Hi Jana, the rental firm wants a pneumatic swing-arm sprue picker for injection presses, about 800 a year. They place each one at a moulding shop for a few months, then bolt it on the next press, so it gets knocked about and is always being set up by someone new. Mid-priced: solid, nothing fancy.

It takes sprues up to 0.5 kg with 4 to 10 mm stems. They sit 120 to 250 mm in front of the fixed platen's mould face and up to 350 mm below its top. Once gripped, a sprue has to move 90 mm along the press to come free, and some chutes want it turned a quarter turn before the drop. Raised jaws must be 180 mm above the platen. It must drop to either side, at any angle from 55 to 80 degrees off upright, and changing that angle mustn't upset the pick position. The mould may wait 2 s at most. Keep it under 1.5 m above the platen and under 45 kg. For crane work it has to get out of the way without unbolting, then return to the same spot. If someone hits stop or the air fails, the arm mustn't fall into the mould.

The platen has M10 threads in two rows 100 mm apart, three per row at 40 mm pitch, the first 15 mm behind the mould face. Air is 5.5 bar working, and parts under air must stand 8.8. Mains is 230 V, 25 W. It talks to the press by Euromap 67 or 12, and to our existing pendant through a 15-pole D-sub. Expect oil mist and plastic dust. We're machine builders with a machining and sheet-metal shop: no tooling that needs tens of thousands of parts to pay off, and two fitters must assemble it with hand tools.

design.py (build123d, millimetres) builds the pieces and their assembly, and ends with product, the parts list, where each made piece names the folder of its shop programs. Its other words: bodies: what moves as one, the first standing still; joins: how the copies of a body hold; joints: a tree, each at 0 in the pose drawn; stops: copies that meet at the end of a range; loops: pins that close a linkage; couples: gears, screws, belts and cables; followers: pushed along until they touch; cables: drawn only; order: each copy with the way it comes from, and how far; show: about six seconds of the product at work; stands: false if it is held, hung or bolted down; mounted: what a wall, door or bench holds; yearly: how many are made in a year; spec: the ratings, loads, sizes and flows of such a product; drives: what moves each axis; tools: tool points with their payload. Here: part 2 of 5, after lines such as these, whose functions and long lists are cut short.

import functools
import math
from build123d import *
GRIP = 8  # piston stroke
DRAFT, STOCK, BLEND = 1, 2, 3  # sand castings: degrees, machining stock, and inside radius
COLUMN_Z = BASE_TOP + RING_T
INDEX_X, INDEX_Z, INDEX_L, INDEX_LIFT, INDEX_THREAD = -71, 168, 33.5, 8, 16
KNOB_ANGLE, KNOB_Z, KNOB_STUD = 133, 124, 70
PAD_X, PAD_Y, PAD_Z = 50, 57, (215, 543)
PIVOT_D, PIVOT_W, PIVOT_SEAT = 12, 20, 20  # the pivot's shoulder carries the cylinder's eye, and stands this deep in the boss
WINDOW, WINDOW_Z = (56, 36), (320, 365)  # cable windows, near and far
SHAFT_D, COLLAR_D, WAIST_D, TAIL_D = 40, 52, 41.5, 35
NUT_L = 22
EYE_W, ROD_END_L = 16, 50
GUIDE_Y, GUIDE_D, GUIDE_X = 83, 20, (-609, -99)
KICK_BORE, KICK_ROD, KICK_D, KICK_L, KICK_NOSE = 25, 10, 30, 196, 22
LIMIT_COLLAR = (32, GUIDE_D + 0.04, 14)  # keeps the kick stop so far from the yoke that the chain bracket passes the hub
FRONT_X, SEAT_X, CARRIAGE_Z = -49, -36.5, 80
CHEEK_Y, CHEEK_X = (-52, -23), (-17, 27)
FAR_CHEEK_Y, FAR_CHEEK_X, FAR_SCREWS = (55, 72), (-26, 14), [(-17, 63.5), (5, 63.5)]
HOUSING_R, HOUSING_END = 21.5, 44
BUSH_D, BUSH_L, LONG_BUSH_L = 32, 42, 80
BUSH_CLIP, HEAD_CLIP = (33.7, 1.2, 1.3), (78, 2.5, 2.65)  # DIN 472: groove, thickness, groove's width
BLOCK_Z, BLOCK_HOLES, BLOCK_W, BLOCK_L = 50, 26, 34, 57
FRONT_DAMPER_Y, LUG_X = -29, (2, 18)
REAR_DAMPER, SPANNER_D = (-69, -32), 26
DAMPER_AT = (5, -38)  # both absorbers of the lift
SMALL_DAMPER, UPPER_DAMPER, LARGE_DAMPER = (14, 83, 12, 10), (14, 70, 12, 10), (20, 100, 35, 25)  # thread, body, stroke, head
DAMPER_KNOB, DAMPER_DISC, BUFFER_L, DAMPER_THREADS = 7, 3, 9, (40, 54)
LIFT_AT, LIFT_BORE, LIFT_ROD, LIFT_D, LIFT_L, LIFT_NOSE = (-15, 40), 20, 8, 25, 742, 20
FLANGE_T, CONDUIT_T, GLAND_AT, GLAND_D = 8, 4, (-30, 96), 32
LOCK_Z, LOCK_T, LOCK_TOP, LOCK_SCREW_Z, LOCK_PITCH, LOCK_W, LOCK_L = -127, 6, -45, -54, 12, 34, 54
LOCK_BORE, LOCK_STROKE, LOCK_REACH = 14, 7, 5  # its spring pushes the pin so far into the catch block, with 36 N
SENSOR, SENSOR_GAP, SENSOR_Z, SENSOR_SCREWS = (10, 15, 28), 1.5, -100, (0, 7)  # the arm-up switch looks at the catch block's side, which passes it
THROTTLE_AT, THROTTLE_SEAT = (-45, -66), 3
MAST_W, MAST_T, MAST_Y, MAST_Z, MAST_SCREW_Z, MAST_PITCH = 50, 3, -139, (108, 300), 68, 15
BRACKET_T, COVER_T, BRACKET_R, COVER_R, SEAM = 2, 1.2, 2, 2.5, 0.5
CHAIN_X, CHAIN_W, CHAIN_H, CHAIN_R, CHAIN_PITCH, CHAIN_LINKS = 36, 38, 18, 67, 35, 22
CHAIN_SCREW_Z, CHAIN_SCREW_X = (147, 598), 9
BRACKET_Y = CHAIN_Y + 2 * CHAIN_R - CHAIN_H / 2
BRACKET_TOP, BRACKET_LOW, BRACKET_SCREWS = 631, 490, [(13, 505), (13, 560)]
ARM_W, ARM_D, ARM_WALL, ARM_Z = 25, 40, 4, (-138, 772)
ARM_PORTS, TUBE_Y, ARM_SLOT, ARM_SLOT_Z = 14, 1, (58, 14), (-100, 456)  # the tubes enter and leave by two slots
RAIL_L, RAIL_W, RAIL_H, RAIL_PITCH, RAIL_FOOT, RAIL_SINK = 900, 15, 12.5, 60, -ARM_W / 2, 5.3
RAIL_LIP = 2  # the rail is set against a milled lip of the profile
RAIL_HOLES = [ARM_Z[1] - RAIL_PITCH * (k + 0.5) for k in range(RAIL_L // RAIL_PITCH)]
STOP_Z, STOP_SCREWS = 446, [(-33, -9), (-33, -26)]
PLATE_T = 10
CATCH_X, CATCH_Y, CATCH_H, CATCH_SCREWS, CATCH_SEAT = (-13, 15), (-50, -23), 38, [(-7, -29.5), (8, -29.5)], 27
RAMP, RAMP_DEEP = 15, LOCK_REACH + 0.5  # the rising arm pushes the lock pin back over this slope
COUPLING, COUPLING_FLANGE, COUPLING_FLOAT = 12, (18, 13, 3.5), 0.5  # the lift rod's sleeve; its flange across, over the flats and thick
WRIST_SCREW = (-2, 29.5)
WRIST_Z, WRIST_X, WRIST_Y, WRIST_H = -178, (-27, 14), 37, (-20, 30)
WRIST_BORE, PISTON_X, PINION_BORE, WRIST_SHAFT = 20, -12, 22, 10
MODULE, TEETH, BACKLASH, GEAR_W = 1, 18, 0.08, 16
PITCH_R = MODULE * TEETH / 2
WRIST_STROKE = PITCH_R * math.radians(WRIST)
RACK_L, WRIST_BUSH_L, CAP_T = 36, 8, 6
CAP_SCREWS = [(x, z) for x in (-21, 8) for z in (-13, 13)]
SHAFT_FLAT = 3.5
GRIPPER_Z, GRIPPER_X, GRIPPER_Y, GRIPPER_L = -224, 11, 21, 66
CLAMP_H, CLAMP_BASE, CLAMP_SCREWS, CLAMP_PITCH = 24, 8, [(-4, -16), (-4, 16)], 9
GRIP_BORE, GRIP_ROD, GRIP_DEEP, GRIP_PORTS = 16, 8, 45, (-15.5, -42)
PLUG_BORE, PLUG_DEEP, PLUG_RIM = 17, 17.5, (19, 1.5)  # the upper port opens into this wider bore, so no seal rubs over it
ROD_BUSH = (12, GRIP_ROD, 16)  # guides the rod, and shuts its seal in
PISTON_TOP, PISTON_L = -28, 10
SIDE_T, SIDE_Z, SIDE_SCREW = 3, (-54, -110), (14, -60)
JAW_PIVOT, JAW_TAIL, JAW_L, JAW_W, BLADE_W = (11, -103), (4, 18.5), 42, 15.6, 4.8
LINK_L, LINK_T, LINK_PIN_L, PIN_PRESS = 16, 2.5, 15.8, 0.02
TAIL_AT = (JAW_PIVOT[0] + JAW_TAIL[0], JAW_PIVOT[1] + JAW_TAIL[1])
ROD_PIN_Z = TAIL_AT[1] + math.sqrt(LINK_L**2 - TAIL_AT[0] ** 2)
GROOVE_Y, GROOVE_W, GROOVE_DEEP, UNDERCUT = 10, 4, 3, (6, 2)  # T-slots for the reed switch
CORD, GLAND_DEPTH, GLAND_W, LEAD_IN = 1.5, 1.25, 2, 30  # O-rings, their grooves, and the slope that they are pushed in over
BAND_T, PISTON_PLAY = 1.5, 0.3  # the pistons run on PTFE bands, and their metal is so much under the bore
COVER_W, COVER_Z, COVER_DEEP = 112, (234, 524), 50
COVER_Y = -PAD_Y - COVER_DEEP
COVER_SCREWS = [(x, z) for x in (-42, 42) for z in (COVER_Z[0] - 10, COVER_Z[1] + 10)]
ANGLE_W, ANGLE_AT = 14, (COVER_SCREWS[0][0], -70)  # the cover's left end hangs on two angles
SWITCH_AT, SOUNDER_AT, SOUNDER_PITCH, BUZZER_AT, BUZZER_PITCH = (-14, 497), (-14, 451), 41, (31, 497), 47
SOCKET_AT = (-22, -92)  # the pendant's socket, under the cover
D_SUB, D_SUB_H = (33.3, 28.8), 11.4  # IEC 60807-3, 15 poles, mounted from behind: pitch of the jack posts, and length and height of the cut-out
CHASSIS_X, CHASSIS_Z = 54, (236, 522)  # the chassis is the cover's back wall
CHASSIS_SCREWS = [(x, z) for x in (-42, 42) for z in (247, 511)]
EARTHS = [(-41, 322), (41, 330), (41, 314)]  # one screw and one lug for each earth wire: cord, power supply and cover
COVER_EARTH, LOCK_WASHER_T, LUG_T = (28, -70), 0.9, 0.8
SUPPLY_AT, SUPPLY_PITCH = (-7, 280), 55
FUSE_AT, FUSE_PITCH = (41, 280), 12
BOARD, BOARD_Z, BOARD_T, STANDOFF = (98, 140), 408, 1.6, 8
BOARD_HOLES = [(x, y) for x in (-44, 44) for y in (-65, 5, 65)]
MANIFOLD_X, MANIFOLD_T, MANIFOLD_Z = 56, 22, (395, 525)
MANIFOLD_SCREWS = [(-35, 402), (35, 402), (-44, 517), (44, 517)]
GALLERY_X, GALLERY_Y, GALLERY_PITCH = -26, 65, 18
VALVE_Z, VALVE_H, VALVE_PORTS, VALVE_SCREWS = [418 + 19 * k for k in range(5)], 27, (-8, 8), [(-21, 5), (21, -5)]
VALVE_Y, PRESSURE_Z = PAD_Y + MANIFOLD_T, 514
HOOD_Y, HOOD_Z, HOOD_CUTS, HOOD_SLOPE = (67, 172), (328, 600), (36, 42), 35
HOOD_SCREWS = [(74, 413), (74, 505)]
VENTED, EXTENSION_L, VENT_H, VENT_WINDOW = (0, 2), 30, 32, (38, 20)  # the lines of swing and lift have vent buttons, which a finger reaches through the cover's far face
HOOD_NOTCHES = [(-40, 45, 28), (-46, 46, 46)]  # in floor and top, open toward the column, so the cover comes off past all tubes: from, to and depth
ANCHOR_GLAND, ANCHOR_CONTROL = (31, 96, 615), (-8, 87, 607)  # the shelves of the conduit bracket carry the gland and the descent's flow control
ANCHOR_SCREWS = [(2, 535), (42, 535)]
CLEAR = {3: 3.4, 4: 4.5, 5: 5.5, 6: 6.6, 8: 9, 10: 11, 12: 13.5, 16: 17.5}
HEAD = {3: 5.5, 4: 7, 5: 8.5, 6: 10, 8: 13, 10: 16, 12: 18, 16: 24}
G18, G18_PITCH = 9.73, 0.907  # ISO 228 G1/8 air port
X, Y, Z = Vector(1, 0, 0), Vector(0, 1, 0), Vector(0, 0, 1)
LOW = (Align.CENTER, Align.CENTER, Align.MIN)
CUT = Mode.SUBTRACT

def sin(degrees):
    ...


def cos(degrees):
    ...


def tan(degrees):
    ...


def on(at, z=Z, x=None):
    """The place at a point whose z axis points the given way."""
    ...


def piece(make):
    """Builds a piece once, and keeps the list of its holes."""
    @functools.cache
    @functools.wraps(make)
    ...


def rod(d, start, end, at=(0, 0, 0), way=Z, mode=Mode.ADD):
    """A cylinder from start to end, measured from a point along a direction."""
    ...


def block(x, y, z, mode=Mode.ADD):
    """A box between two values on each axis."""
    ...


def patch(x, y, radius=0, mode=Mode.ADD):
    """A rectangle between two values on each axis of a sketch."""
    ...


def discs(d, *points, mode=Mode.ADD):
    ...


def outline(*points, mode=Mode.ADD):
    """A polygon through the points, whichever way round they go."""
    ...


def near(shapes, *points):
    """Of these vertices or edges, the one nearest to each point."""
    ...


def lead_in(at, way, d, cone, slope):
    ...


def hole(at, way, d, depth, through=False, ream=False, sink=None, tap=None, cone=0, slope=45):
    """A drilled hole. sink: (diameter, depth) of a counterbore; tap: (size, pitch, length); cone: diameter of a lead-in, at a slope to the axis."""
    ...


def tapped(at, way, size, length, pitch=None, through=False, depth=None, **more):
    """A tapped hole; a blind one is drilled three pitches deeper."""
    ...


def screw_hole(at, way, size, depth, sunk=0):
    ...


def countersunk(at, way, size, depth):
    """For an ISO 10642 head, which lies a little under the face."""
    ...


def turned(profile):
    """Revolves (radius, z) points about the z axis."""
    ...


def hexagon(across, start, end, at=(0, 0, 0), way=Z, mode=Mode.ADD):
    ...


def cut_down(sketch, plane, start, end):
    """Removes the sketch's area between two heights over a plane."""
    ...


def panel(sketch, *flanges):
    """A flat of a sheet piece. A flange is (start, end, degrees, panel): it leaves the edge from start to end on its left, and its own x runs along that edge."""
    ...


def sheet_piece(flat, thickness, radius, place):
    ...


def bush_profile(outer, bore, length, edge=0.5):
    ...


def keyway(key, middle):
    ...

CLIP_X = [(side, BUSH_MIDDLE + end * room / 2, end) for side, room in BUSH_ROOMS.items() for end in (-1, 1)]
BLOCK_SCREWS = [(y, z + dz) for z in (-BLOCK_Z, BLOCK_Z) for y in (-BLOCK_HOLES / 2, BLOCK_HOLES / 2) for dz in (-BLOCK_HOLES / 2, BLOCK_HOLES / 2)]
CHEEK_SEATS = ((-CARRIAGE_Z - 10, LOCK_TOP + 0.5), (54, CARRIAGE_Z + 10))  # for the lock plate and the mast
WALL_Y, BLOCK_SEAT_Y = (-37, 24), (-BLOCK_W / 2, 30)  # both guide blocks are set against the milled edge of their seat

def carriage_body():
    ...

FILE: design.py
@piece
def make_carriage():
    top, (dx, dy), wall = CARRIAGE_Z, DAMPER_AT, SEAT_X - FRONT_X
    with BuildPart() as carriage:
        add(carriage_body())
        block((FRONT_X, HOUSING_END), (-120, 120), (-top, top), Mode.INTERSECT)
        block((SEAT_X, SEAT_X + 10), BLOCK_SEAT_Y, (-top, top), CUT)  # seat of the guide blocks
        for z in CHEEK_SEATS:
            block((CHEEK_X[0] - 5, CHEEK_X[1] + 5), (CHEEK_Y[0] - 6, CHEEK_Y[0]), z, CUT)
        for side in (-1, 1):
            hole((FRONT_X, side * GUIDE_Y, 0), X, BUSH_D, HOUSING_END - FRONT_X, True, ream=True, cone=BUSH_D + 1.2)
        for side, x, end in CLIP_X:
            rod(BUSH_CLIP[0], x, x + end * BUSH_CLIP[2], (0, side * GUIDE_Y, 0), X, CUT)
        for y, z in BLOCK_SCREWS:
            screw_hole((FRONT_X, y, z), X, 4, wall, 5.5)
        tapped((FRONT_X, 0, 0), X, KICK_ROD, wall, 1.25, True)
        hole((LUG_X[0] - STOCK, *REAR_DAMPER), X, 14.5, LUG_X[1] - LUG_X[0] + STOCK, True, sink=(SPANNER_D, STOCK))
        hole((LUG_X[1] + STOCK, *REAR_DAMPER), -X, SPANNER_D, STOCK)
        tapped((CHEEK_X[0], *THROTTLE_AT), X, 6, 9.5, depth=11.5, sink=(13, THROTTLE_SEAT))
        tapped((dx, dy, top), -Z, LARGE_DAMPER[0], DAMPER_THREADS[1], 1.5, depth=2 * top - DAMPER_THREADS[0])
        tapped((dx, dy, -top), Z, SMALL_DAMPER[0], DAMPER_THREADS[0], 1.5, True)
        for side in (-1, 1):
            tapped((dx + side * LOCK_PITCH, CHEEK_Y[0], LOCK_SCREW_Z), Y, 6, 12)
            tapped((dx + side * MAST_PITCH, CHEEK_Y[0], MAST_SCREW_Z), Y, 5, 10.5)
            for x, y in FAR_SCREWS:
                tapped((x, y, side * top), -side * Z, 6, 14)
    return carriage.part


def plate_piece(sketch, thickness, *holes):
    """A flat plate; each hole is a feature and its sizes, from the top face."""
    with BuildPart() as plate:
        extrude(sketch, amount=thickness)
        for feature, at, *sizes in holes:
            feature((*at, thickness), -Z, *sizes)
    return plate.part


def cylinder_flange_outline():
    with BuildSketch() as face:
        patch((LIFT_AT[0] - 17, FAR_CHEEK_X[1]), (LIFT_AT[1] - 17, FAR_CHEEK_Y[1] + 2), 4)
        discs(LIFT_NOSE + 0.4, LIFT_AT, mode=CUT)
        discs(CLEAR[6], *FAR_SCREWS, mode=CUT)
    return face.sketch


@piece
def make_cylinder_flange():
    return plate_piece(cylinder_flange_outline(), FLANGE_T)


def conduit_plate_outline():
    with BuildSketch() as face:
        patch((LIFT_AT[0] - 18, FAR_CHEEK_X[1]), (LIFT_AT[1] - 17.5, GLAND_AT[1]), 4)
        discs(GLAND_D + 16, GLAND_AT)
        discs(LIFT_D + 0.5, LIFT_AT, mode=CUT)
        discs(GLAND_D + 0.5, GLAND_AT, mode=CUT)
        discs(CLEAR[6], *FAR_SCREWS, mode=CUT)
    return face.sketch


@piece
def make_conduit_plate():
    """Carries the conduit's gland and steadies the lift cylinder."""
    return plate_piece(conduit_plate_outline(), CONDUIT_T)


LOCK_SCREWS = [(DAMPER_AT[0] + side * LOCK_PITCH, LOCK_SCREW_Z) for side in (-1, 1)]
LOCK_CYLINDER_SCREWS = [(DAMPER_AT[0] + a * LOCK_PITCH, LOCK_Z + b * LOCK_PITCH) for a in (-1, 1) for b in (-1, 1)]
SENSOR_X = CATCH_X[1] + SENSOR_GAP + SENSOR[0] / 2


def lock_plate_outline():
    with BuildSketch() as face:
        patch((DAMPER_AT[0] - 23, DAMPER_AT[0] + 23), (LOCK_Z - 22, LOCK_TOP), 4)
        discs(CLEAR[6], *LOCK_SCREWS, mode=CUT)
        discs(10, (DAMPER_AT[0], LOCK_Z), mode=CUT)
    return face.sketch


@piece
def make_lock_plate():
    with BuildPart() as plate:
        extrude(lock_plate_outline(), amount=LOCK_T)
        for x, y in LOCK_CYLINDER_SCREWS:
            countersunk((x, y, 0), Z, 4, LOCK_T)
        for y in SENSOR_SCREWS:
            tapped((SENSOR_X, SENSOR_Z + y, 0), Z, 3, LOCK_T, through=True)
    return plate.part


def chain_mast_flat():
    """The web is the base; its x runs against the carriage's, and its inside looks at the arm."""
    t = r = MAST_T
    half, bottom, top = MAST_W / 2 - t - r, MAST_Z[0] + t + r, MAST_Z[1]
    depth = CHEEK_Y[0] - MAST_Y - 2 * (t + r)
    with BuildSketch() as web:
        patch((-half, half), (bottom, top))
        with Locations((0, CHAIN_SCREW_Z[0]), (0, 198), (0, 211)):
            SlotCenterToCenter(2 * CHAIN_SCREW_X + 3, CLEAR[4], mode=CUT)
    wings, long = [], top - bottom - 4
    for start, end, spot in (((half, top), (half, bottom + 4), lambda s: long - s), ((-half, bottom + 4), (-half, top), lambda s: s)):
        with BuildSketch() as wing:
            outline(*[(spot(s), rise) for s, rise in ((0, 0), (long, 0), (long, 9), (long - 60, 20), (0, 20))])
        wings.append((start, end, 90, panel(wing.sketch)))
    with BuildSketch() as shelf:
        patch((0, 2 * half), (0, depth))
        with Locations((half, 17)):
            SlotOverall(22, 16, rotation=90, mode=CUT)
    left = CHAIN_X - half
    with BuildSketch() as foot:
        patch((0, 2 * half), (0, 8))
        ear = DAMPER_AT[0] - MAST_PITCH - 9 - left
        patch((ear, 2 * half), (2, MAST_Z[0] - r - MAST_SCREW_Z + 11))
        patch((ear, -3), (-13, 8))
        fillet(foot.vertices().group_by(Axis.X)[0], 10)
        discs(CLEAR[5], *[(DAMPER_AT[0] + side * MAST_PITCH - left, MAST_Z[0] - r - MAST_SCREW_Z) for side in (-1, 1)], mode=CUT)
    flat = panel(web.sketch, *wings, ((half, bottom), (-half, bottom), 90, panel(shelf.sketch, ((0, depth), (2 * half, depth), -90, panel(foot.sketch)))))
    return flat, t, r, on((CHAIN_X, MAST_Y, 0), Y, -X)


@piece
def make_chain_mast():
    return sheet_piece(*chain_mast_flat())


# ---------------------------------------------------------------- arm
def arm_section(stock=0):
    """With stock, the lip is as it is extruded."""
    with BuildSketch() as section:
        RectangleRounded(ARM_W, ARM_D, 1.5)
        patch((RAIL_FOOT - RAIL_LIP, RAIL_FOOT), (-RAIL_W / 2 - 3, stock - RAIL_W / 2))
        patch((-5.5, ARM_W / 2 - ARM_WALL), (-9, 9), 2, CUT)  # the tubes run down here
        for side in (-1, 1):
            discs(4.2, (0, side * ARM_PORTS), mode=CUT)
            patch((-10.5, -4.5), (side * 11, side * 17.5), 1.5, CUT)
            discs(1.6, *[(x, side * (ARM_D / 2 + 0.2)) for x in (-8, -4, 0, 4, 8)], mode=CUT)
    return section.sketch


def arm_slots():
    with BuildSketch() as slots:
        with Locations(*[(TUBE_Y, z) for z in ARM_SLOT_Z]):
            SlotOverall(*ARM_SLOT, rotation=90)
    return slots.sketch


@piece
def make_arm_profile():
    with BuildPart() as arm:
        extrude(Pos(0, 0, ARM_Z[0]) * arm_section(), amount=ARM_Z[1] - ARM_Z[0])
        for z in RAIL_HOLES:
            tapped((-ARM_W / 2, 0, z), X, 4, 7, through=True)
        cut_down(arm_slots(), Plane.YZ, 5, ARM_W / 2)
        for y, z in BRACKET_SCREWS:
            tapped((ARM_W / 2, y, z), -X, 4, 7, depth=8.5)
        for side in (-1, 1):
            tapped((0, side * ARM_PORTS, ARM_Z[0]), Z, 5, 15)
    return arm.part


def chain_bracket_flat():
    """The plate is the base; its x runs against the arm's."""
    t, r = BRACKET_T, BRACKET_R
    root = ARM_W / 2 + t + r
    with BuildSketch() as plate:
        outline((-root, BRACKET_LOW), (-root, BRACKET_TOP), (-70, BRACKET_TOP), (-70, 562), (-root - 5, BRACKET_LOW))
        with Locations((-CHAIN_X, CHAIN_SCREW_Z[1])):
            SlotCenterToCenter(2 * CHAIN_SCREW_X, CLEAR[4], mode=CUT)
        with Locations((-CHAIN_X - 18, CHAIN_SCREW_Z[1] + 12)):
            SlotOverall(22, CLEAR[4], rotation=90, mode=CUT)
    long = BRACKET_SCREWS[1][1] + 15 - BRACKET_LOW
    with BuildSketch() as flange:
        patch((0, long), (0, ARM_D / 2 - BRACKET_Y - r))
        discs(CLEAR[4], *[(BRACKET_LOW + long - z, y - BRACKET_Y - r) for y, z in BRACKET_SCREWS], mode=CUT)
    return panel(plate.sketch, ((-root, BRACKET_LOW + long), (-root, BRACKET_LOW), 90, panel(flange.sketch))), t, r, on((0, BRACKET_Y - t, 0), Y, -X)


@piece
def make_chain_bracket():
    return sheet_piece(*chain_bracket_flat())


def rail_section(play=0):
    """Size 15 low profile rail, standing on the arm's face."""
    wide = RAIL_W / 2
    half = [(-0.01 - play, wide), (5.6, wide), (7.2, wide - 2), (8.5, wide - 2), (10, wide), (RAIL_H - 0.6, wide), (RAIL_H + play, wide - 0.6)]
    half = [(-ARM_W / 2 - max(h, 0), w + play) for h, w in half]
    return [*half, *[(x, -y) for x, y in half[::-1]]]


STOP_H, STOP_LUG, STOP_Y, STOP_GAP, STOP_HEEL = 35, 10, 17, 4, (-48, -43)


def stop_half(y):
    """What lies between two values of y of the clamp round the rail; each half has a rib in the rail's groove."""
    with BuildSketch() as half:
        patch((STOP_HEEL[0], RAIL_FOOT - RAIL_LIP - 0.6), (-STOP_Y, STOP_Y))
        fillet(half.vertices().group_by(Axis.X)[0], 8)
        outline(*rail_section(), mode=CUT)
        patch((-ARM_W / 2 - RAIL_H - 1, -ARM_W / 2 - RAIL_H + 1), (-7.5, 7.5), mode=CUT)
        patch((-ARM_W / 2 - RAIL_H, 0), (-6, 6), mode=CUT)
        patch((STOP_HEEL[1], -20), (-STOP_GAP, STOP_GAP), mode=CUT)
        patch((-60, 0), y, mode=Mode.INTERSECT)
    return Pos(0, 0, -STOP_H) * half.sketch


@functools.cache
def stroke_stop_body():
    """z = 0 is the face that meets the shock absorber."""
    with BuildPart() as stop:
        extrude(stop_half((-STOP_Y, STOP_GAP)), amount=STOP_H + STOP_LUG, dir=Z)
        with BuildSketch() as lug:
            outline((-40, -12), (-40, -26), (-16, DAMPER_AT[1] - 11), (DAMPER_AT[0] + 9, DAMPER_AT[1] - 11), (DAMPER_AT[0] + 9, -27), (-17, -27), (-17, -12))
            fillet(near(lug.vertices(), (-40, -26), (-16, -49), (16, -49), (16, -27), (-17, -27)), 9)
        extrude(amount=STOP_LUG)
    return stop.part


@piece
def make_stroke_stop():
    with BuildPart() as stop:
        add(stroke_stop_body())
        for x, z in STOP_SCREWS:
            hole((x, -STOP_Y, z), Y, CLEAR[6], STOP_Y - STOP_GAP, True)
    return stop.part


@functools.cache
def stop_jaw_body():
    with BuildPart() as jaw:
        extrude(stop_half((STOP_GAP, STOP_Y)), amount=STOP_H + STOP_LUG, dir=Z)
    return jaw.part


@piece
def make_stop_jaw():
    """The stop's loose half: it rocks on the stop's heel, so the screws take up what the castings scatter."""
    with BuildPart() as jaw:
        add(stop_jaw_body())
        for x, z in STOP_SCREWS:
            tapped((x, STOP_Y, z), -Y, 6, STOP_Y - STOP_GAP, through=True)
    return jaw.part


def wrist_plate_outline():
    with BuildSketch() as face:
        patch((-24, CATCH_X[1]), (CATCH_Y[0], LIFT_AT[1] + 12), 4)
    return face.sketch


COUPLING_SEAT = COUPLING_FLANGE[2] + 0.5


def coupling_recess():
    with BuildSketch() as recess:
        with Locations(LIFT_AT):
            RectangleRounded(COUPLING_FLANGE[1] + 2 * COUPLING_FLOAT, COUPLING_FLANGE[0] + 2 * COUPLING_FLOAT, 3)
    return recess.sketch


@piece
def make_wrist_plate():
    with BuildPart() as plate:
        extrude(wrist_plate_outline(), amount=PLATE_T)
        for side in (-1, 1):
            screw_hole((0, side * ARM_PORTS, 0), Z, 5, PLATE_T, 5.5)
        for x, y in CATCH_SCREWS + [WRIST_SCREW]:
            screw_hole((x, y, 0), Z, 5, PLATE_T)
        cut_down(coupling_recess(), Plane.XY, 0, COUPLING_SEAT)
        hole((*LIFT_AT, 0), Z, COUPLING + 2 * COUPLING_FLOAT, PLATE_T, True)
    return plate.part


COUPLING_L = PLATE_T - COUPLING_SEAT + 0.1
COUPLING_PROFILE = [(0, -COUPLING_FLANGE[2]), (COUPLING_FLANGE[0] / 2, -COUPLING_FLANGE[2]), (COUPLING_FLANGE[0] / 2, 0), (COUPLING / 2, 0), (COUPLING / 2, COUPLING_L - 0.3), (COUPLING / 2 - 0.3, COUPLING_L), (0, COUPLING_L)]


@piece
def make_rod_coupling():
    """The lift rod's nut and washer are tightened on it, not on the wrist plate, so the rod finds its own line."""
    across, flats, thick = COUPLING_FLANGE
    with BuildPart() as sleeve:
        turned(COUPLING_PROFILE)
        tapped((0, 0, COUPLING_L), -Z, LIFT_ROD, COUPLING_L + thick, through=True)
        for side in (-1, 1):
            block((side * flats / 2, side * across), (-across, across), (-thick, 0), CUT)
    return sleeve.part


def catch_side():
    """The catch block, seen along x."""
    with BuildSketch() as side:
        outline((CATCH_Y[0], 0), (CATCH_Y[1], 0), (CATCH_Y[1], CATCH_H), (CATCH_Y[0] + RAMP_DEEP, CATCH_H), (CATCH_Y[0], CATCH_H - RAMP_DEEP / tan(RAMP)))
    return side.sketch


@piece
def make_catch_block():
    """Takes the lock pin, and strikes the upper shock absorber."""
    with BuildPart() as catch:
        extrude(Plane.YZ.offset(CATCH_X[0]).location * catch_side(), amount=CATCH_X[1] - CATCH_X[0], dir=X)
        for x, y in CATCH_SCREWS:
            screw_hole((x, y, CATCH_H), -Z, 5, CATCH_H, CATCH_H - CATCH_SEAT)
        hole((DAMPER_AT[0], CATCH_Y[0], LOCK_Z - ARM_Z[0]), Y, 9, LOCK_REACH + 2, cone=9.6)
    return catch.part


# ---------------------------------------------------------------- wrist
def wrist_section():
    with BuildSketch() as section:
        patch(WRIST_X, WRIST_H)
        fillet(section.vertices().group_by(Axis.Y)[0], 9)
    return section.sketch


def wrist_cap_outline():
    with BuildSketch() as face:
        patch(WRIST_X, (WRIST_H[0], -WRIST_H[0]))
        chamfer(face.vertices(), 7)
    return face.sketch


@piece
def make_wrist_body():
    with BuildPart() as body:
        extrude(Plane.XZ.location * wrist_section(), amount=WRIST_Y, both=True)
        hole((PISTON_X, -WRIST_Y, 0), Y, WRIST_BORE, 2 * WRIST_Y, True, ream=True, cone=WRIST_BORE + 1, slope=LEAD_IN)
        lead_in((PISTON_X, WRIST_Y, 0), -Y, WRIST_BORE, WRIST_BORE + 1, LEAD_IN)
        hole((0, 0, WRIST_H[1]), -Z, PINION_BORE, WRIST_H[1] - WRIST_H[0], True, ream=True, cone=PINION_BORE + 1)
        for x, y in CATCH_SCREWS:
            tapped((x, y, WRIST_H[1]), -Z, 5, 9.5, depth=11.2)
        tapped((*WRIST_SCREW, WRIST_H[1]), -Z, 5, 12)
        for side in (-1, 1):
            for x, z in CAP_SCREWS:
                tapped((x, side * WRIST_Y, z), -side * Y, 4, 7.5)
    return body.part


CAP_GROOVE = (22 + CORD, GLAND_W, 1.15)  # middle diameter, width, depth


def cap_groove():
    with BuildSketch() as groove:
        discs(CAP_GROOVE[0] + CAP_GROOVE[1], (PISTON_X, 0))
        discs(CAP_GROOVE[0] - CAP_GROOVE[1], (PISTON_X, 0), mode=CUT)
    return groove.sketch


@piece
def make_wrist_cap():
    """Its sealing face lies on z = 0."""
    with BuildPart() as cap:
        extrude(wrist_cap_outline(), amount=CAP_T)
        cut_down(cap_groove(), Plane.XY, 0, CAP_GROOVE[2])
        tapped((PISTON_X, 0, 0), Z, 5, CAP_T, through=True, sink=(16, 0.5))  # the recess lets the air behind the piston
        for x, y in CAP_SCREWS:
            screw_hole((x, y, 0), Z, 4, CAP_T)
    return cap.part


def seal_groove(bore, d, z, wide=GLAND_W, deep=GLAND_DEPTH):
    """Profile points of the groove for an O-ring or a band on a piston, from below."""
    return [(d / 2, z - wide / 2), (bore / 2 - deep, z - wide / 2), (bore / 2 - deep, z + wide / 2), (d / 2, z + wide / 2)]


RACK_HALF, RACK_D, RACK_SEAL, RACK_BAND = WRIST_Y - WRIST_STROKE / 2, WRIST_BORE - PISTON_PLAY, 26, (21.5, 4)  # a band's place and width
RACK_END = [*seal_groove(WRIST_BORE, RACK_D, *RACK_BAND, BAND_T), *seal_groove(WRIST_BORE, RACK_D, RACK_SEAL), (RACK_D / 2, RACK_HALF - 1), (RACK_D / 2 - 1, RACK_HALF), (0, RACK_HALF)]
RACK_PROFILE = [*[(r, -z) for r, z in RACK_END[::-1]], *RACK_END]
RACK_LINE = -PISTON_X - PITCH_R
RACK_GAPS = [math.pi * MODULE * k - WRIST_STROKE / 2 for k in range(-2, 7)]


@piece
def make_wrist_piston():
    """A double piston along z, with a rack that looks along x."""
    half = math.pi * MODULE / 4 + BACKLASH / 2
    with BuildPart() as piston:
        turned(RACK_PROFILE)
        block((RACK_LINE + MODULE, 15), (-15, 15), (-RACK_L / 2, RACK_L / 2), CUT)
        with BuildSketch(Plane.XZ):
            for z in RACK_GAPS:
                outline(*[(RACK_LINE + rise * MODULE, z + side * (half + rise * MODULE * tan(20))) for rise, side in ((1.1, -1), (-1.25, -1), (-1.25, 1), (1.1, 1))])
        extrude(amount=15, both=True, mode=CUT)
    return piston.part


JOURNAL_R, SHAFT_END = WRIST_SHAFT / 2 - 0.02, GRIPPER_Z + CLAMP_BASE - WRIST_Z
THRUST_Z = (WRIST_H[0] + WRIST_BUSH_L, WRIST_H[1] - WRIST_BUSH_L - 0.3)
WRIST_SHAFT_PROFILE = [(0, SHAFT_END), (JOURNAL_R - 0.5, SHAFT_END), (JOURNAL_R, SHAFT_END + 0.5), (JOURNAL_R, THRUST_Z[0]), (7, THRUST_Z[0]), (7, -GEAR_W / 2), (PITCH_R + MODULE, -GEAR_W / 2), (PITCH_R + MODULE, GEAR_W / 2), (7, GEAR_W / 2),
                       (7, THRUST_Z[1]), (JOURNAL_R, THRUST_Z[1]), (JOURNAL_R, WRIST_H[1] - 1.5), (JOURNAL_R - 0.5, WRIST_H[1] - 1), (0, WRIST_H[1] - 1)]
FLAT_TOP = SHAFT_END + CLAMP_H - CLAMP_BASE + 0.5


def tooth_gap():
    """One gap of the pinion, between 20 degree involutes."""
    base, root = PITCH_R * cos(20), PITCH_R - 1.25 * MODULE
    involute = lambda r: math.sqrt((r / base) ** 2 - 1) - math.acos(base / r)
    half = lambda r: (math.pi * MODULE / 4 + BACKLASH / 2) / PITCH_R + involute(max(r, base)) - involute(PITCH_R)
    radii = [base + (PITCH_R + 1.2 * MODULE - base) * k / 5 for k in range(6)]
    flanks = [[(r * math.cos(half(r)), side * r * math.sin(half(r))) for r in [root, *radii]] for side in (-1, 1)]
    with BuildSketch() as gap:
        with BuildLine():
            Polyline(flanks[0][1], flanks[0][0], flanks[1][0], flanks[1][1])
            Spline(*flanks[0][1:])
            Spline(*flanks[1][1:])
            Line(flanks[0][-1], flanks[1][-1])
        make_face()
    return gap.sketch


@piece
def make_wrist_pinion_shaft():
    with BuildPart() as shaft:
        turned(WRIST_SHAFT_PROFILE)
        with BuildSketch():
            with PolarLocations(0, TEETH, 180 / TEETH):
                add(tooth_gap())
        extrude(amount=GEAR_W / 2, both=True, mode=CUT)
        block((SHAFT_FLAT, 10), (-10, 10), (SHAFT_END, FLAT_TOP), CUT)
    return shaft.part


WRIST_BUSH = (PINION_BORE + 0.06, WRIST_SHAFT, WRIST_BUSH_L)


@piece
def make_wrist_bush():
    with BuildPart() as bush:
        turned(bush_profile(*WRIST_BUSH))
    return bush.part


# ---------------------------------------------------------------- gripper
CLAMP_Z = (CLAMP_BASE + CLAMP_H) / 2
CLAMP_FACE = SHAFT_FLAT - 1


@piece
def make_clamp_block():
    with BuildPart() as clamp:
        block((-GRIPPER_X, GRIPPER_X), (-GRIPPER_Y, GRIPPER_Y), (0, CLAMP_H))
        block((CLAMP_FACE, GRIPPER_X), (-GRIPPER_Y, GRIPPER_Y), (CLAMP_BASE, CLAMP_H), CUT)
        hole((0, 0, CLAMP_H), -Z, WRIST_SHAFT, CLAMP_H - CLAMP_BASE, ream=True, cone=WRIST_SHAFT + 1)
        for x, y in CLAMP_SCREWS:
            screw_hole((x, y, CLAMP_H), -Z, 4, CLAMP_H, 5)
        for side in (-1, 1):
            tapped((-GRIPPER_X, side * CLAMP_PITCH, CLAMP_Z), X, 4, GRIPPER_X + CLAMP_FACE, through=True)
    return clamp.part


CLAMP_PLATE = (2 * GRIPPER_Y - 2, 14, 6)


@piece
def make_clamp_plate():
    with BuildPart() as plate:
        Box(*CLAMP_PLATE, align=LOW)
        for side in (-1, 1):
            screw_hole((side * CLAMP_PITCH, 0, CLAMP_PLATE[2]), -Z, 4, CLAMP_PLATE[2])
    return plate.part


ROD_BUSH_Z = -GRIP_DEEP - ROD_BUSH[2]
ROD_SEAL_Z = ROD_BUSH_Z - GLAND_W / 2
UNDERCUT_X = (GRIPPER_X - GROOVE_DEEP, GRIPPER_X - GROOVE_DEEP + UNDERCUT[1])


@piece
def make_gripper_body():
    with BuildPart() as body:
        block((-GRIPPER_X, GRIPPER_X), (-GRIPPER_Y, GRIPPER_Y), (-GRIPPER_L, 0))
        for side in (-1, 1):
            block((side * (GRIPPER_X - SIDE_T), side * GRIPPER_X), (-GRIPPER_Y, GRIPPER_Y), (-GRIPPER_L, SIDE_Z[0]), CUT)
            for y in (-GROOVE_Y, GROOVE_Y):
                block((side * UNDERCUT_X[0], side * GRIPPER_X), (y - GROOVE_W / 2, y + GROOVE_W / 2), (-GRIPPER_L, 0), CUT)
                block([side * x for x in UNDERCUT_X], (y - UNDERCUT[0] / 2, y + UNDERCUT[0] / 2), (-GRIPPER_L, 0), CUT)
            tapped((GRIPPER_X - SIDE_T, side * SIDE_SCREW[0], SIDE_SCREW[1]), -X, 3, 2 * (GRIPPER_X - SIDE_T), through=True)
        hole((0, 0, 0), -Z, *PLUG_RIM)
        for d, start, end in ((PLUG_BORE, PLUG_RIM[1], PLUG_DEEP), (GRIP_BORE, PLUG_DEEP, GRIP_DEEP), (ROD_BUSH[0], GRIP_DEEP, -ROD_BUSH_Z)):
            hole((0, 0, -start), -Z, d, end - start, ream=True, cone=d + 0.8, slope=LEAD_IN)
        hole((0, 0, ROD_BUSH_Z), -Z, GRIP_ROD + 2 * GLAND_DEPTH, GLAND_W, ream=True)
        hole((0, 0, ROD_BUSH_Z - GLAND_W), -Z, GRIP_ROD + PISTON_PLAY, GRIPPER_L + ROD_BUSH_Z - GLAND_W, True)
        for x, y in CLAMP_SCREWS:
            tapped((x, y, 0), -Z, 4, 7.5)
        for z in GRIP_PORTS:
            tapped((0, -GRIPPER_Y, z), Y, 5, 6, depth=8.5)
            hole((0, 8.5 - GRIPPER_Y, z), Y, 2, GRIPPER_Y - 8.5 - GRIP_BORE / 2 + 0.5)
    return body.part


PLUG_D, PLUG_SEAL, PLUG_END = PLUG_BORE - 0.06, -6, PISTON_TOP + GRIP
PLUG_PROFILE = [(0, PLUG_END), (5, PLUG_END), (5, -11), (PLUG_D / 2 - 1, -11), (PLUG_D / 2, -10), *seal_groove(PLUG_BORE, PLUG_D, PLUG_SEAL), (PLUG_D / 2, -PLUG_RIM[1]), (PLUG_RIM[0] / 2 - 0.1, -PLUG_RIM[1]), (PLUG_RIM[0] / 2 - 0.1, 0), (0, 0)]


@piece
def make_gripper_plug():
    """Shuts the bore; its nose ends the piston's opening stroke."""
    with BuildPart() as plug:
        turned(PLUG_PROFILE)
    return plug.part


ROD_TIP, ROD_R, PISTON_D = round(ROD_PIN_Z - 4, 1), GRIP_ROD / 2 - 0.02, GRIP_BORE - PISTON_PLAY
PISTON_SEAL, PISTON_BAND = PISTON_TOP - PISTON_L + 3.2, (PISTON_TOP - 3, 3)  # the band's place and width

GRIP_PISTON_PROFILE = [(0, ROD_TIP), (ROD_R - 0.8, ROD_TIP), (ROD_R, ROD_TIP + 0.8 / tan(LEAD_IN)), (ROD_R, PISTON_TOP - PISTON_L), (PISTON_D / 2 - 0.5, PISTON_TOP - PISTON_L), (PISTON_D / 2, PISTON_TOP - PISTON_L + 0.5),
                       *seal_groove(GRIP_BORE, PISTON_D, PISTON_SEAL), *seal_groove(GRIP_BORE, PISTON_D, *PISTON_BAND, BAND_T), (PISTON_D / 2, PISTON_TOP), (0, PISTON_TOP)]
TONGUE_TOP = ROD_TIP + 8.5
MAGNET = (8, 3)


@piece
def make_gripper_piston():
    with BuildPart() as piston:
        turned(GRIP_PISTON_PROFILE)
        hole((0, 0, PISTON_TOP), -Z, MAGNET[0] + 0.1, MAGNET[1] + 0.3)
        with BuildSketch(Plane.XZ):  # the tongue's shoulders slope, so they pass the rod seal
            for side in (-1, 1):
                outline(*[(side * (BLADE_W / 2 + out), z) for out, z in ((0, ROD_TIP), (2, ROD_TIP), (2, TONGUE_TOP + 2 / tan(LEAD_IN)), (0, TONGUE_TOP))])
        extrude(amount=GRIP_ROD, both=True, mode=CUT)
        hole((BLADE_W / 2, 0, ROD_PIN_Z), -X, 3 - PIN_PRESS, BLADE_W, True, ream=True)
    return piston.part


def side_plate_outline():
    with BuildSketch() as face:
        patch((-GRIPPER_Y, GRIPPER_Y), (SIDE_Z[1], SIDE_Z[0] - 0.3))
        fillet(face.vertices().group_by(Axis.Y)[0], 7)
    return face.sketch


@piece
def make_side_plate():
    holes = [(screw_hole, (side * SIDE_SCREW[0], SIDE_SCREW[1]), 3, SIDE_T) for side in (-1, 1)] + [(hole, (side * JAW_PIVOT[0], JAW_PIVOT[1]), 4 - PIN_PRESS, SIDE_T, True, True) for side in (-1, 1)]
    holes += [(hole, (side * TAIL_AT[0], TAIL_AT[1]), 2.5, SIDE_T, True) for side in (-1, 1)]  # a punch reaches the link pins here
    return plate_piece(side_plate_outline(), SIDE_T, *holes)


def link_outline():
    with BuildSketch() as face:
        SlotCenterToCenter(LINK_L, 8)
    return face.sketch


@piece
def make_toggle_link():
    """Each jaw has one on either side of its blade, so nothing twists the piston or cocks on a pin. Hardened, and greased."""
    return plate_piece(link_outline(), LINK_T, *[(hole, (side * LINK_L / 2, 0), 3.1, LINK_T, True, True) for side in (-1, 1)])


@functools.cache
def jaw_body():
    """The pivot is its z axis; the serrated face looks along -x."""
    face, (tx, ty) = -JAW_PIVOT[0], JAW_TAIL
    teeth = [(face + k % 2, -JAW_L + 1.5 * k) for k in range(17)]
    with BuildPart() as jaw:
        with BuildSketch():
            with Locations((tx / 2, ty / 2)):
                SlotCenterToCenter(math.hypot(tx, ty), 8, rotation=math.degrees(math.atan2(ty, tx)))
            Circle(6.5)
            outline((-6, 0), (-7, -16), (-3, -25), (2, -20), (5.5, -2))
        extrude(amount=BLADE_W / 2, both=True)
        with BuildSketch() as finger:
            Circle(4.5)
            outline(*teeth, (face + 2, -13), (-1, -13), (-2, -JAW_L))
            fillet(near(finger.vertices(), (-2, -JAW_L), (-1, -13)), 2.5)
        extrude(amount=JAW_W / 2, both=True)
    return jaw.part


@piece
def make_jaw():
    with BuildPart() as jaw:
        add(jaw_body())
        hole((0, 0, JAW_W / 2), -Z, 4.05, JAW_W, True, ream=True)
        hole((*JAW_TAIL, BLADE_W / 2), -Z, 3 - PIN_PRESS, BLADE_W, True, ream=True)
    return jaw.part


# ---------------------------------------------------------------- covers, controls and valves
SOUNDER_SCREWS = [(SOUNDER_AT[0] + a * SOUNDER_PITCH / 2, SOUNDER_AT[1] + b * SOUNDER_PITCH / 2) for a in (-1, 1) for b in (-1, 1)]
BUZZER_SCREWS = [(BUZZER_AT[0] + side * BUZZER_PITCH / 2 * cos(45), BUZZER_AT[1] - side * BUZZER_PITCH / 2 * sin(45)) for side in (-1, 1)]
JACK_POSTS = [(SOCKET_AT[0] + side * D_SUB[0] / 2, SOCKET_AT[1]) for side in (-1, 1)]
GRILLE = [(0, 0, 56), *[(x, side * z, long) for side in (-1, 1) for x, z, long in ((0, 8, 42), (-9, 16, 14), (9, 16, 14), (0, 24, 24))]]


def d_shape(long, high, radius):
    """The outline of a D-sub's shell or cut-out; its sides lean by 10 degrees."""
    with BuildSketch(mode=Mode.PRIVATE) as shape:
        outline(*[(side * (long / 2 + up * radius * tan(10) - (1 - up) * (high - radius) * tan(10)), (up - 0.5) * high) for side, up in ((-1, 0), (1, 0), (1, 1), (-1, 1))])
        fillet(shape.vertices(), radius)
    return shape.sketch


def control_cover_flat():
    """The front is the base; its x runs against the robot's."""
    t, r = COVER_T, COVER_R
    half, low, high, deep = COVER_W / 2 - t - r, COVER_Z[0] + t + r, COVER_Z[1] - t - r, COVER_DEEP - t - r
    with BuildSketch() as front:
        patch((-half, half), (low, high))
        with Locations((-SWITCH_AT[0], SWITCH_AT[1])):
            Rectangle(22, 28.5, mode=CUT)
        for x, z, long in GRILLE:
            with Locations((x - SOUNDER_AT[0], SOUNDER_AT[1] + z)):
                SlotOverall(long, 4, mode=CUT)
        discs(CLEAR[3], *[(-x, z) for x, z in SOUNDER_SCREWS + BUZZER_SCREWS], mode=CUT)
        discs(9, (-BUZZER_AT[0], BUZZER_AT[1]), mode=CUT)
    with BuildSketch() as side:
        patch((-r, high - low + r), (0, deep))
    ends, edge, left = [], deep - t - r, ANGLE_AT[0] + ANGLE_W / 2 + 1
    for way in (-1, 1):  # the top, then the bottom
        spot = lambda x, y: (half + way * x, y - COVER_Y - t - r)
        start, stop = sorted((half + way * left, half + way * half))
        with BuildSketch() as lip:
            patch((0, stop - start), (0, 15))
            discs(CLEAR[4], (half + way * COVER_SCREWS[-1][0] - start, COVER_SCREWS[-1][1] - COVER_Z[1] - r), mode=CUT)
        with BuildSketch() as end:
            patch((SEAM - r, 2 * half + r - SEAM), (0, edge))
            discs(4.2, spot(*ANGLE_AT), mode=CUT)
            if way > 0:
                with Locations(spot(*SOCKET_AT)):
                    add(d_shape(D_SUB[1] + 0.2, D_SUB_H + 0.2, 3.3), mode=CUT)
                    SlotCenterToCenter(D_SUB[0], 3.2, mode=CUT)
                discs(4, spot(*COVER_EARTH), mode=CUT)  # the earth stud is clinched into the masked, bare hole
        ends.append(panel(end.sketch, ((start, edge), (stop, edge), -90, panel(lip.sketch))))
    flat = panel(front.sketch, ((-half, high), (half, high), 90, ends[0]), ((half, low), (-half, low), 90, ends[1]), ((half, high), (half, low), 90, panel(side.sketch)), ((-half, low), (-half, high), 90, panel(side.sketch)))
    return flat, t, r, on((0, COVER_Y, 0), Y, -X)


@piece
def make_control_cover():
    return sheet_piece(*control_cover_flat())


def cover_angle_flat():
    """Its foot lies on the cover, about the origin; its upright leg lies on the column, toward +y."""
    t, r, half = BRACKET_T, BRACKET_R, ANGLE_W / 2
    edge = -PAD_Y - ANGLE_AT[1] - t - r
    with BuildSketch() as foot:
        patch((-half, half), (-5.5, edge))
        fillet(foot.vertices().group_by(Axis.Y)[0], 4)
        discs(CLEAR[3], (0, 0), mode=CUT)
    with BuildSketch() as leg:
        patch((0, ANGLE_W), (0, 12))
        fillet(leg.vertices().group_by(Axis.Y)[-1], 4)
        discs(CLEAR[4], (half, COVER_SCREWS[-1][1] - COVER_Z[1] - t - r), mode=CUT)
    return panel(foot.sketch, ((-half, edge), (half, edge), 90, panel(leg.sketch))), t, r, Location()


@piece
def make_cover_angle():
    return sheet_piece(*cover_angle_flat())


BULKHEAD_D = 14


def conduit_bracket_flat():
    """The leg on the column is the base; its x runs against the robot's."""
    t = r = CONDUIT_T
    shelves = [(ANCHOR_GLAND, 23, GLAND_D + 0.5), (ANCHOR_CONTROL, 12, BULKHEAD_D + 0.5)]  # middle, half width and hole
    (right, middle, high), (step, left, low) = [(x + half, x - half, z - t - r) for (x, _, z), half, _ in shelves]
    (first, level), (last, _) = ANCHOR_SCREWS
    with BuildSketch() as leg:
        outline(*[(-x, z) for x, z in ((first - 9, level - 8), (last + 8, level - 8), (right, level + 15), (right, high), (middle, high), (middle, low - 4), (step, low - 4), (step, low), (left, low), (left, level + 40))])
        discs(CLEAR[5], *[(-x, z) for x, z in ANCHOR_SCREWS], mode=CUT)
    flanges = []
    for (x, y, z), half, d in shelves:
        with BuildSketch() as shelf:
            patch((0, 2 * half), (0, y - PAD_Y - t - r + half))
            fillet(shelf.vertices().group_by(Axis.Y)[-1], 8)
            discs(d, (half, y - PAD_Y - t - r), mode=CUT)
        flanges.append(((-x - half, z - t - r), (half - x, z - t - r), 90, panel(shelf.sketch)))
    return panel(leg.sketch, *flanges), t, r, on((0, PAD_Y, 0), Y, -X)


@piece
def make_conduit_bracket():
    """Anchors the conduit on the column, so the valve cover carries nothing."""
    return sheet_piece(*conduit_bracket_flat())


def valve_cover_flat():
    """The far face is the base; it slopes in at the top and at the bottom."""
    t, r = COVER_T, COVER_R
    half, back = MANIFOLD_X - r, lambda angle: (t + r) * tan(angle / 2)
    (inner, outer), (bottom, top), (lower, upper) = HOOD_Y, HOOD_Z, HOOD_CUTS
    knees = bottom + lower, top - upper / tan(HOOD_SLOPE)
    low, high = knees[0] + back(45), knees[1] - back(HOOD_SLOPE)
    with BuildSketch() as face:
        patch((-half, half), (low, high))
        with Locations(*[(GALLERY_X, VALVE_Z[k]) for k in VENTED]):
            SlotOverall(*VENT_WINDOW, mode=CUT)
    sides = []
    for way, start in ((-1, high), (1, low)):
        seen = lambda y, z: (way * (z - start), outer - t - r - y)
        with BuildSketch() as side:
            outline(*[seen(y, z) for y, z in ((inner, bottom), (outer - lower, bottom), (outer - t - r, knees[0] - t - r), (outer - t - r, knees[1] + (t + r) / tan(HOOD_SLOPE)), (outer - upper, top), (inner, top))])
            discs(CLEAR[4], *[seen(y, z) for y, z in HOOD_SCREWS], mode=CUT)
        sides.append(panel(side.sketch))
    ends, wide = [], (SEAM - r, 2 * half + r - SEAM)
    for angle, cut, way, (*notch, depth) in ((HOOD_SLOPE, upper, 1, HOOD_NOTCHES[1]), (45, lower, -1, HOOD_NOTCHES[0])):
        long, flat = cut / sin(angle) - back(angle) - back(90 - angle), outer - cut - inner - back(90 - angle)
        with BuildSketch() as slope:
            patch(wide, (0, long))
        with BuildSketch() as end:
            patch(wide, (0, flat))
            patch([half + way * x for x in notch], (flat - depth, flat + 10), 6, CUT)
        ends.append(panel(slope.sketch, ((0, long), (2 * half, long), 90 - angle, panel(end.sketch))))
    flat = panel(face.sketch, ((-half, high), (half, high), HOOD_SLOPE, ends[0]), ((half, low), (-half, low), 45, ends[1]), ((half, high), (half, low), 90, sides[0]), ((-half, low), (-half, high), 90, sides[1]))
    return flat, t, r, on((0, outer, 0), -Y, X)


@piece
def make_valve_cover():
    return sheet_piece(*valve_cover_flat())


STANDOFFS = [(x, BOARD_Z + y) for x, y in BOARD_HOLES]
SUPPLY_SCREWS = [(SUPPLY_AT[0] + side * SUPPLY_PITCH / 2, SUPPLY_AT[1]) for side in (-1, 1)]

FUSE_SCREWS = [(FUSE_AT[0], FUSE_AT[1] + side * FUSE_PITCH / 2) for side in (-1, 1)]


def chassis_window():
    with BuildSketch(mode=Mode.PRIVATE) as window:
        patch((-25, 25), (WINDOW_Z[0] - 10, WINDOW_Z[0] + 15), 8)
    return window.sketch


def chassis_outline():
    with BuildSketch() as face:
        patch((-CHASSIS_X, CHASSIS_X), CHASSIS_Z, 1.5)
        add(chassis_window(), mode=CUT)
        discs(CLEAR[4], *CHASSIS_SCREWS, *EARTHS, mode=CUT)
    return face.sketch


@piece
def make_chassis():
    """Carries the fuse, the power supply and the board, and shuts the cover from behind."""
    with BuildPart() as chassis:
        extrude(chassis_outline(), amount=BRACKET_T)
        for x, y in STANDOFFS:
            hole((x, y, 0), Z, 4.2, BRACKET_T, True)
        for x, y in SUPPLY_SCREWS + FUSE_SCREWS:
            hole((x, y, 0), Z, CLEAR[3], BRACKET_T, True, cone=6.8)
    return chassis.part


@piece
def make_control_board():
    """Controller, valve drivers, inputs, and the relays of stop, gate and press interlocks."""
    with BuildPart() as board:
        with BuildSketch():
            Rectangle(*BOARD)
            discs(3.2, *BOARD_HOLES, mode=CUT)
        extrude(amount=BOARD_T)
    return board.part


GALLERIES = [GALLERY_X + k * GALLERY_PITCH for k in (-1, 0, 1)]  # exhaust, supply, exhaust


@piece
def make_manifold():
    (low, high), reach = MANIFOLD_Z, VALVE_Y - GALLERY_Y
    with BuildPart() as manifold:
        block((-MANIFOLD_X, MANIFOLD_X), (PAD_Y, VALVE_Y), MANIFOLD_Z)
        for x in GALLERIES:
            tapped((x, GALLERY_Y, low), Z, G18, 8, G18_PITCH, depth=VALVE_Z[-1] + 4 - low)
            for z in VALVE_Z:
                hole((x, VALVE_Y, z), -Y, 4, reach - 3)
        tapped((GALLERY_X, GALLERY_Y, high), -Z, G18, 7.5, G18_PITCH, depth=high - VALVE_Z[-1])
        tapped((GALLERY_X, VALVE_Y, PRESSURE_Z), -Y, G18, 7.5, G18_PITCH, depth=reach)
        for x, z in [(GALLERY_X + dx, z + dz) for z in VALVE_Z for dx, dz in VALVE_SCREWS]:
            tapped((x, VALVE_Y, z), -Y, 3, 7, depth=8)
        for x, z in MANIFOLD_SCREWS:
            screw_hole((x, VALVE_Y, z), -Y, 5, MANIFOLD_T)
        for side in (-1, 1):
            for y, z in HOOD_SCREWS:
                tapped((side * MANIFOLD_X, y, z), -side * X, 4, 6, depth=7.2)
    return manifold.part


# ---------------------------------------------------------------- bought: fasteners
SOCKET = {3: 2.5, 4: 3, 5: 4, 6: 5, 8: 6, 10: 8, 12: 10, 16: 14}
BUTTON = {3: (5.7, 1.65, 2), 4: (7.6, 2.2, 2.5), 5: (9.5, 2.75, 3), 6: (10.5, 3.3, 4), 8: (14, 4.4, 5)}  # ISO 7380: head, its height, socket


def shank(d, length):
    return [(0, -length), (0.4 * d, -length), (d / 2, 0.1 * d - length), (d / 2, 0)]


@functools.cache
def make_cap_screw(d, length):
    with BuildPart() as screw:
        turned([*shank(d, length), (HEAD[d] / 2, 0), (HEAD[d] / 2, 0.9 * d), (HEAD[d] / 2 - 0.1 * d, d), (0, d)])
        hexagon(SOCKET[d], 0.45 * d, d, mode=CUT)
    return screw.part


@functools.cache
def make_button_screw(d, length):
    head, high, socket = BUTTON[d]
    with BuildPart() as screw:
        with BuildSketch(Plane.XZ):
            with BuildLine():
                Polyline((0.2 * head, high), (0, high), *shank(d, length), (head / 2, 0), (head / 2, 0.15 * high))
                RadiusArc((head / 2, 0.15 * high), (0.2 * head, high), -0.6 * head)
            make_face()
        revolve(axis=Axis.Z)
        hexagon(socket, 0.4 * high, high, mode=CUT)
    return screw.part


@functools.cache
def make_countersunk_screw(d, length):
    with BuildPart() as screw:
        turned([*shank(d, length)[:-1], (d / 2, -0.62 * d), (1.12 * d, 0), (0, 0)])
        hexagon(BUTTON[d][2], -0.4 * d, 0, mode=CUT)
    return screw.part


@functools.cache
def make_nut(d, across, high):
    corner, edge = across / 2 / cos(30), 0.06 * across
    with BuildPart() as nut:
        turned([(d / 2, 0), (across / 2, 0), (corner + 0.1, edge), (corner + 0.1, high - edge), (across / 2, high), (d / 2, high)])
        hexagon(across, 0, high, mode=Mode.INTERSECT)
    return nut.part


def make_nylon_insert_nut(d, across, high):
    with BuildPart() as nut:
        add(make_nut(d, across, high))
        turned([(d / 2, high), (0.47 * across, high), (0.47 * across, high + 0.2 * d), (0.4 * across, high + 0.3 * d), (d / 2, high + 0.3 * d)])
    return nut.part


def make_set_screw(d, length):
    with BuildPart() as screw:
        turned([*shank(d, length), (0, 0)])
        hexagon(d / 2, -d / 2, 0, mode=CUT)
    return screw.part


def make_clinch_nut():
    """M3; z = 0 is the sheet's inner face."""
    with BuildPart() as nut:
        turned([(1.5, -0.9), (2.1, -0.9), (2.1, 0), (3.15, 0), (3.15, 1.5), (1.5, 1.5)])
    return nut.part


def make_jack_post():
    with BuildPart() as post:
        turned([*shank(3, 6), (0, 0)])
        hexagon(5, 0, 4.8)
        rod(2.85, 0.8, 4.8, mode=CUT)
    return post.part


def make_stud(d, length):
    """Self-clinching; z = 0 is the sheet's outer face."""
    with BuildPart() as stud:
        turned([(r, -z) for r, z in [*shank(d, length), (0, 0)]])
    return stud.part


@functools.cache
def make_ring(outer, bore, length, edge=0.2):
    """A washer, a bush, a bearing's inner ring or, with no bore, a pin."""
    with BuildPart() as ring:
        turned(bush_profile(outer, bore, length, edge))
    return ring.part


def make_dowel(d, length):
    return make_ring(d, 0, length, d / 10)


@functools.cache
def make_o_ring(bore):
    with BuildPart() as ring:
        Torus((bore + CORD) / 2, CORD / 2)
    return ring.part


@functools.cache
def make_wear_band(bore, width):
    """A strip that is laid round the piston."""
    with BuildPart() as band:
        turned(bush_profile(bore - 0.06, bore - 2 * BAND_T, width - 0.1, 0.2))
        block((-0.5, 0.5), (0, bore), (0, width), CUT)
    return band.part


COLLAR_SCREW = (0, LIMIT_COLLAR[0] / 2, LIMIT_COLLAR[2] / 2)


def make_limit_collar():
    with BuildPart() as collar:
        turned(bush_profile(*LIMIT_COLLAR, 0.8))
        rod(6, 0, LIMIT_COLLAR[0] / 2, COLLAR_SCREW, -Y, CUT)
    return collar.part


@functools.cache
def make_circlip(groove, thickness, width, lug, gap):
    with BuildPart() as clip:
        with BuildSketch():
            Circle(groove / 2)
            discs(groove - 1.6 * width, (0, -0.2 * width), mode=CUT)
            patch((-gap / 2 - 5, gap / 2 + 5), (-groove / 2, lug - groove / 2))
            Circle(groove / 2, mode=Mode.INTERSECT)
            patch((-gap / 2, gap / 2), (-groove, 0), mode=CUT)
            discs(2.5, *[(side * (gap / 2 + 2.5), lug - groove / 2 - 2.2) for side in (-1, 1)], mode=CUT)
        extrude(amount=thickness)
    return clip.part


def make_key(key):
    with BuildPart() as bar:
        extrude(keyway(key, 0), amount=key[1])
    return bar.part


SHOULDER = (PIVOT_D, PIVOT_W + PIVOT_SEAT, 10, 16)  # ISO 7379: shoulder, its length, thread, its length


def make_shoulder_screw():
    d, long, thread, tip = SHOULDER
    with BuildPart() as screw:
        turned([*shank(thread, tip)[:-1], (thread / 2, -3), (4, -3), (4, 0), (d / 2 - 0.01, 0), (d / 2 - 0.01, long), (9, long), (9, long + 7), (8, long + 8), (0, long + 8)])
        hexagon(6, long + 3, long + 8, mode=CUT)
    return screw.part


def make_lock_nut():
    with BuildPart() as nut:
        turned(bush_profile(58, SHAFT_D, NUT_L, 1))
        with PolarLocations(29, 4, 45):
            Box(5, 7, 2 * NUT_L, mode=CUT)
    return nut.part


def make_lock_knob():
    """Its stud points down -z."""
    with BuildPart() as knob:
        turned([*shank(8, KNOB_STUD), (9, 0), (9, 1), (18, 3), (18, 16), (0, 16)])
        fillet(knob.faces().sort_by(Axis.Z)[-1].edges(), 6)
        with PolarLocations(22.5, 8):
            Cylinder(6, 30, align=LOW, mode=CUT)
    return knob.part


INDEX_BODY = INDEX_Z - COLUMN_Z - 0.5


def make_index_plunger():
    with BuildPart() as body:
        turned([*shank(INDEX_THREAD, INDEX_BODY), (4.5, 0), (4.5, 4), (0, 4)])
        rod(8.04, -INDEX_BODY, -6, mode=CUT)
        rod(5.04, -6, 4, mode=CUT)
    return body.part


def make_index_pin():
    with BuildPart() as pin:
        turned([*shank(8, INDEX_L)[:-1], (4, -6 - INDEX_LIFT), (2.5, -6 - INDEX_LIFT), (2.5, 4), (3.5, 4), (3.5, 8), (0, 8)])
        with Locations(on((0, 0, 17), Y)):
            Torus(11, 1.1)
    return pin.part


LEVER_STUD = 32


def make_clamp_lever():
    with BuildPart() as lever:
        for x, z, wide, high in ((0, 14, 4.3, 3.5), (14, 17, 3.8, 3), (29, 24, 4.5, 3), (45, 27, 4.7, 2.8)):
            with BuildSketch(Plane((x, 0, z), x_dir=Y, z_dir=X)):
                Ellipse(wide, high)
        loft()
        turned([*shank(5, LEVER_STUD), (5, 0), (5, 4), (7, 4), (6.2, 19), (5.2, 20), (0, 20)])
    return lever.part


TIE_W, TIE_T, TUBE, SMALL_TUBE = 3.6, 1.2, 6, 4


@functools.cache
def make_cable_tie(d):
    """Round a cylinder, and a tube that lies on it at +x."""
    tube, edge = (d + TUBE) / 2 + 0.3, math.degrees(math.acos((d - TUBE) / (d + TUBE + 0.6)))
    with BuildPart() as tie:
        with BuildSketch():
            for more, mode in ((TIE_T, Mode.ADD), (0, CUT)):
                large, small = d / 2 + more, TUBE / 2 + 0.2 + more
                Circle(large, mode=mode)
                discs(2 * small, (tube, 0), mode=mode)
                outline((large * cos(edge), large * sin(edge)), (tube + small * cos(edge), small * sin(edge)), (tube + small * cos(edge), -small * sin(edge)), (large * cos(edge), -large * sin(edge)), mode=mode)
        extrude(amount=TIE_W / 2, both=True)
        block((-2.5, 2.5), (d / 2 + 0.3, d / 2 + 5), (-2.8, 2.8))
    return tie.part


# ---------------------------------------------------------------- bought: bearings and guides
def race(bearing, share):
    """A diameter so far from the bore toward the outside."""
    return bearing[0] + share * (bearing[1] - bearing[0])


def make_inner_ring(bearing):
    return make_ring(race(bearing, 0.3), bearing[0], bearing[2], 0.5)


def make_outer_ring(bearing):
    """With its balls and seals."""
    (_, outer, width), seal, land = bearing, race(bearing, 0.3) / 2 + 0.04, race(bearing, 0.7) / 2
    with BuildPart() as ring:
        turned([(seal, 0.6), (land, 0.6), (land, 0), *bush_profile(outer, 0, width, 1)[1:-1], (land, width), (land, width - 0.6), (seal, width - 0.6)])
    return ring.part


def make_rail():
    with BuildPart() as rail:
        with BuildSketch(Plane.XY.offset(ARM_Z[1] - RAIL_L)):
            outline(*rail_section())
        extrude(amount=RAIL_L)
        for z in RAIL_HOLES:
            rod(4.5, 0, RAIL_H, (RAIL_FOOT, 0, z), -X, CUT)
            rod(7.5, RAIL_H - RAIL_SINK, RAIL_H, (RAIL_FOOT, 0, z), -X, CUT)
    return rail.part


BLOCK_TAPS = [(SEAT_X, a * BLOCK_HOLES / 2, b * BLOCK_HOLES / 2) for a in (-1, 1) for b in (-1, 1)]


def make_guide_block():
    with BuildPart() as slider:
        block((SEAT_X, RAIL_FOOT - 4.5), (-BLOCK_W / 2, BLOCK_W / 2), (-20, 20))
        block((SEAT_X + 0.6, RAIL_FOOT - 4.5), (0.4 - BLOCK_W / 2, BLOCK_W / 2 - 0.4), (-BLOCK_L / 2, BLOCK_L / 2))
        with BuildSketch():
            outline(*rail_section(0.07))
        extrude(amount=BLOCK_L, both=True, mode=CUT)
        for at in BLOCK_TAPS:
            rod(4, 0, 6, at, X, CUT)
    return slider.part


BALL_D = 22.2


def make_rod_eye():
    """The ball's centre is the origin, its bore runs along x."""
    with BuildPart() as eye:
        rod(30, -6, 6, way=X)
        fillet(eye.edges().filter_by(GeomType.CIRCLE), 1.8)
        turned([(0, -ROD_END_L), (8.75, -ROD_END_L), (8.75, -26), (5.5, -12.5), (0, -12.5)])
        hexagon(19, -ROD_END_L, 6.5 - ROD_END_L)
        rod(12, -ROD_END_L, 22 - ROD_END_L, mode=CUT)
        Sphere(BALL_D / 2 + 0.03, rotation=(0, 90, 0), mode=CUT)
    return eye.part


def make_rod_eye_ball():
    with BuildPart() as ball:
        Sphere(BALL_D / 2, rotation=(0, 90, 0))
        Box(EYE_W, 30, 30, mode=Mode.INTERSECT)
        rod(12, -EYE_W, EYE_W, way=X, mode=CUT)
    return ball.part


CHAIN_FLOOR, CHAIN_LAP = 6.5, 2
CHAIN_TAPS = {side: [(end * CHAIN_SCREW_X, side * CHAIN_H / 2, CHAIN_PITCH / 2) for end in (-1, 1)] for side in (-1, 1)}
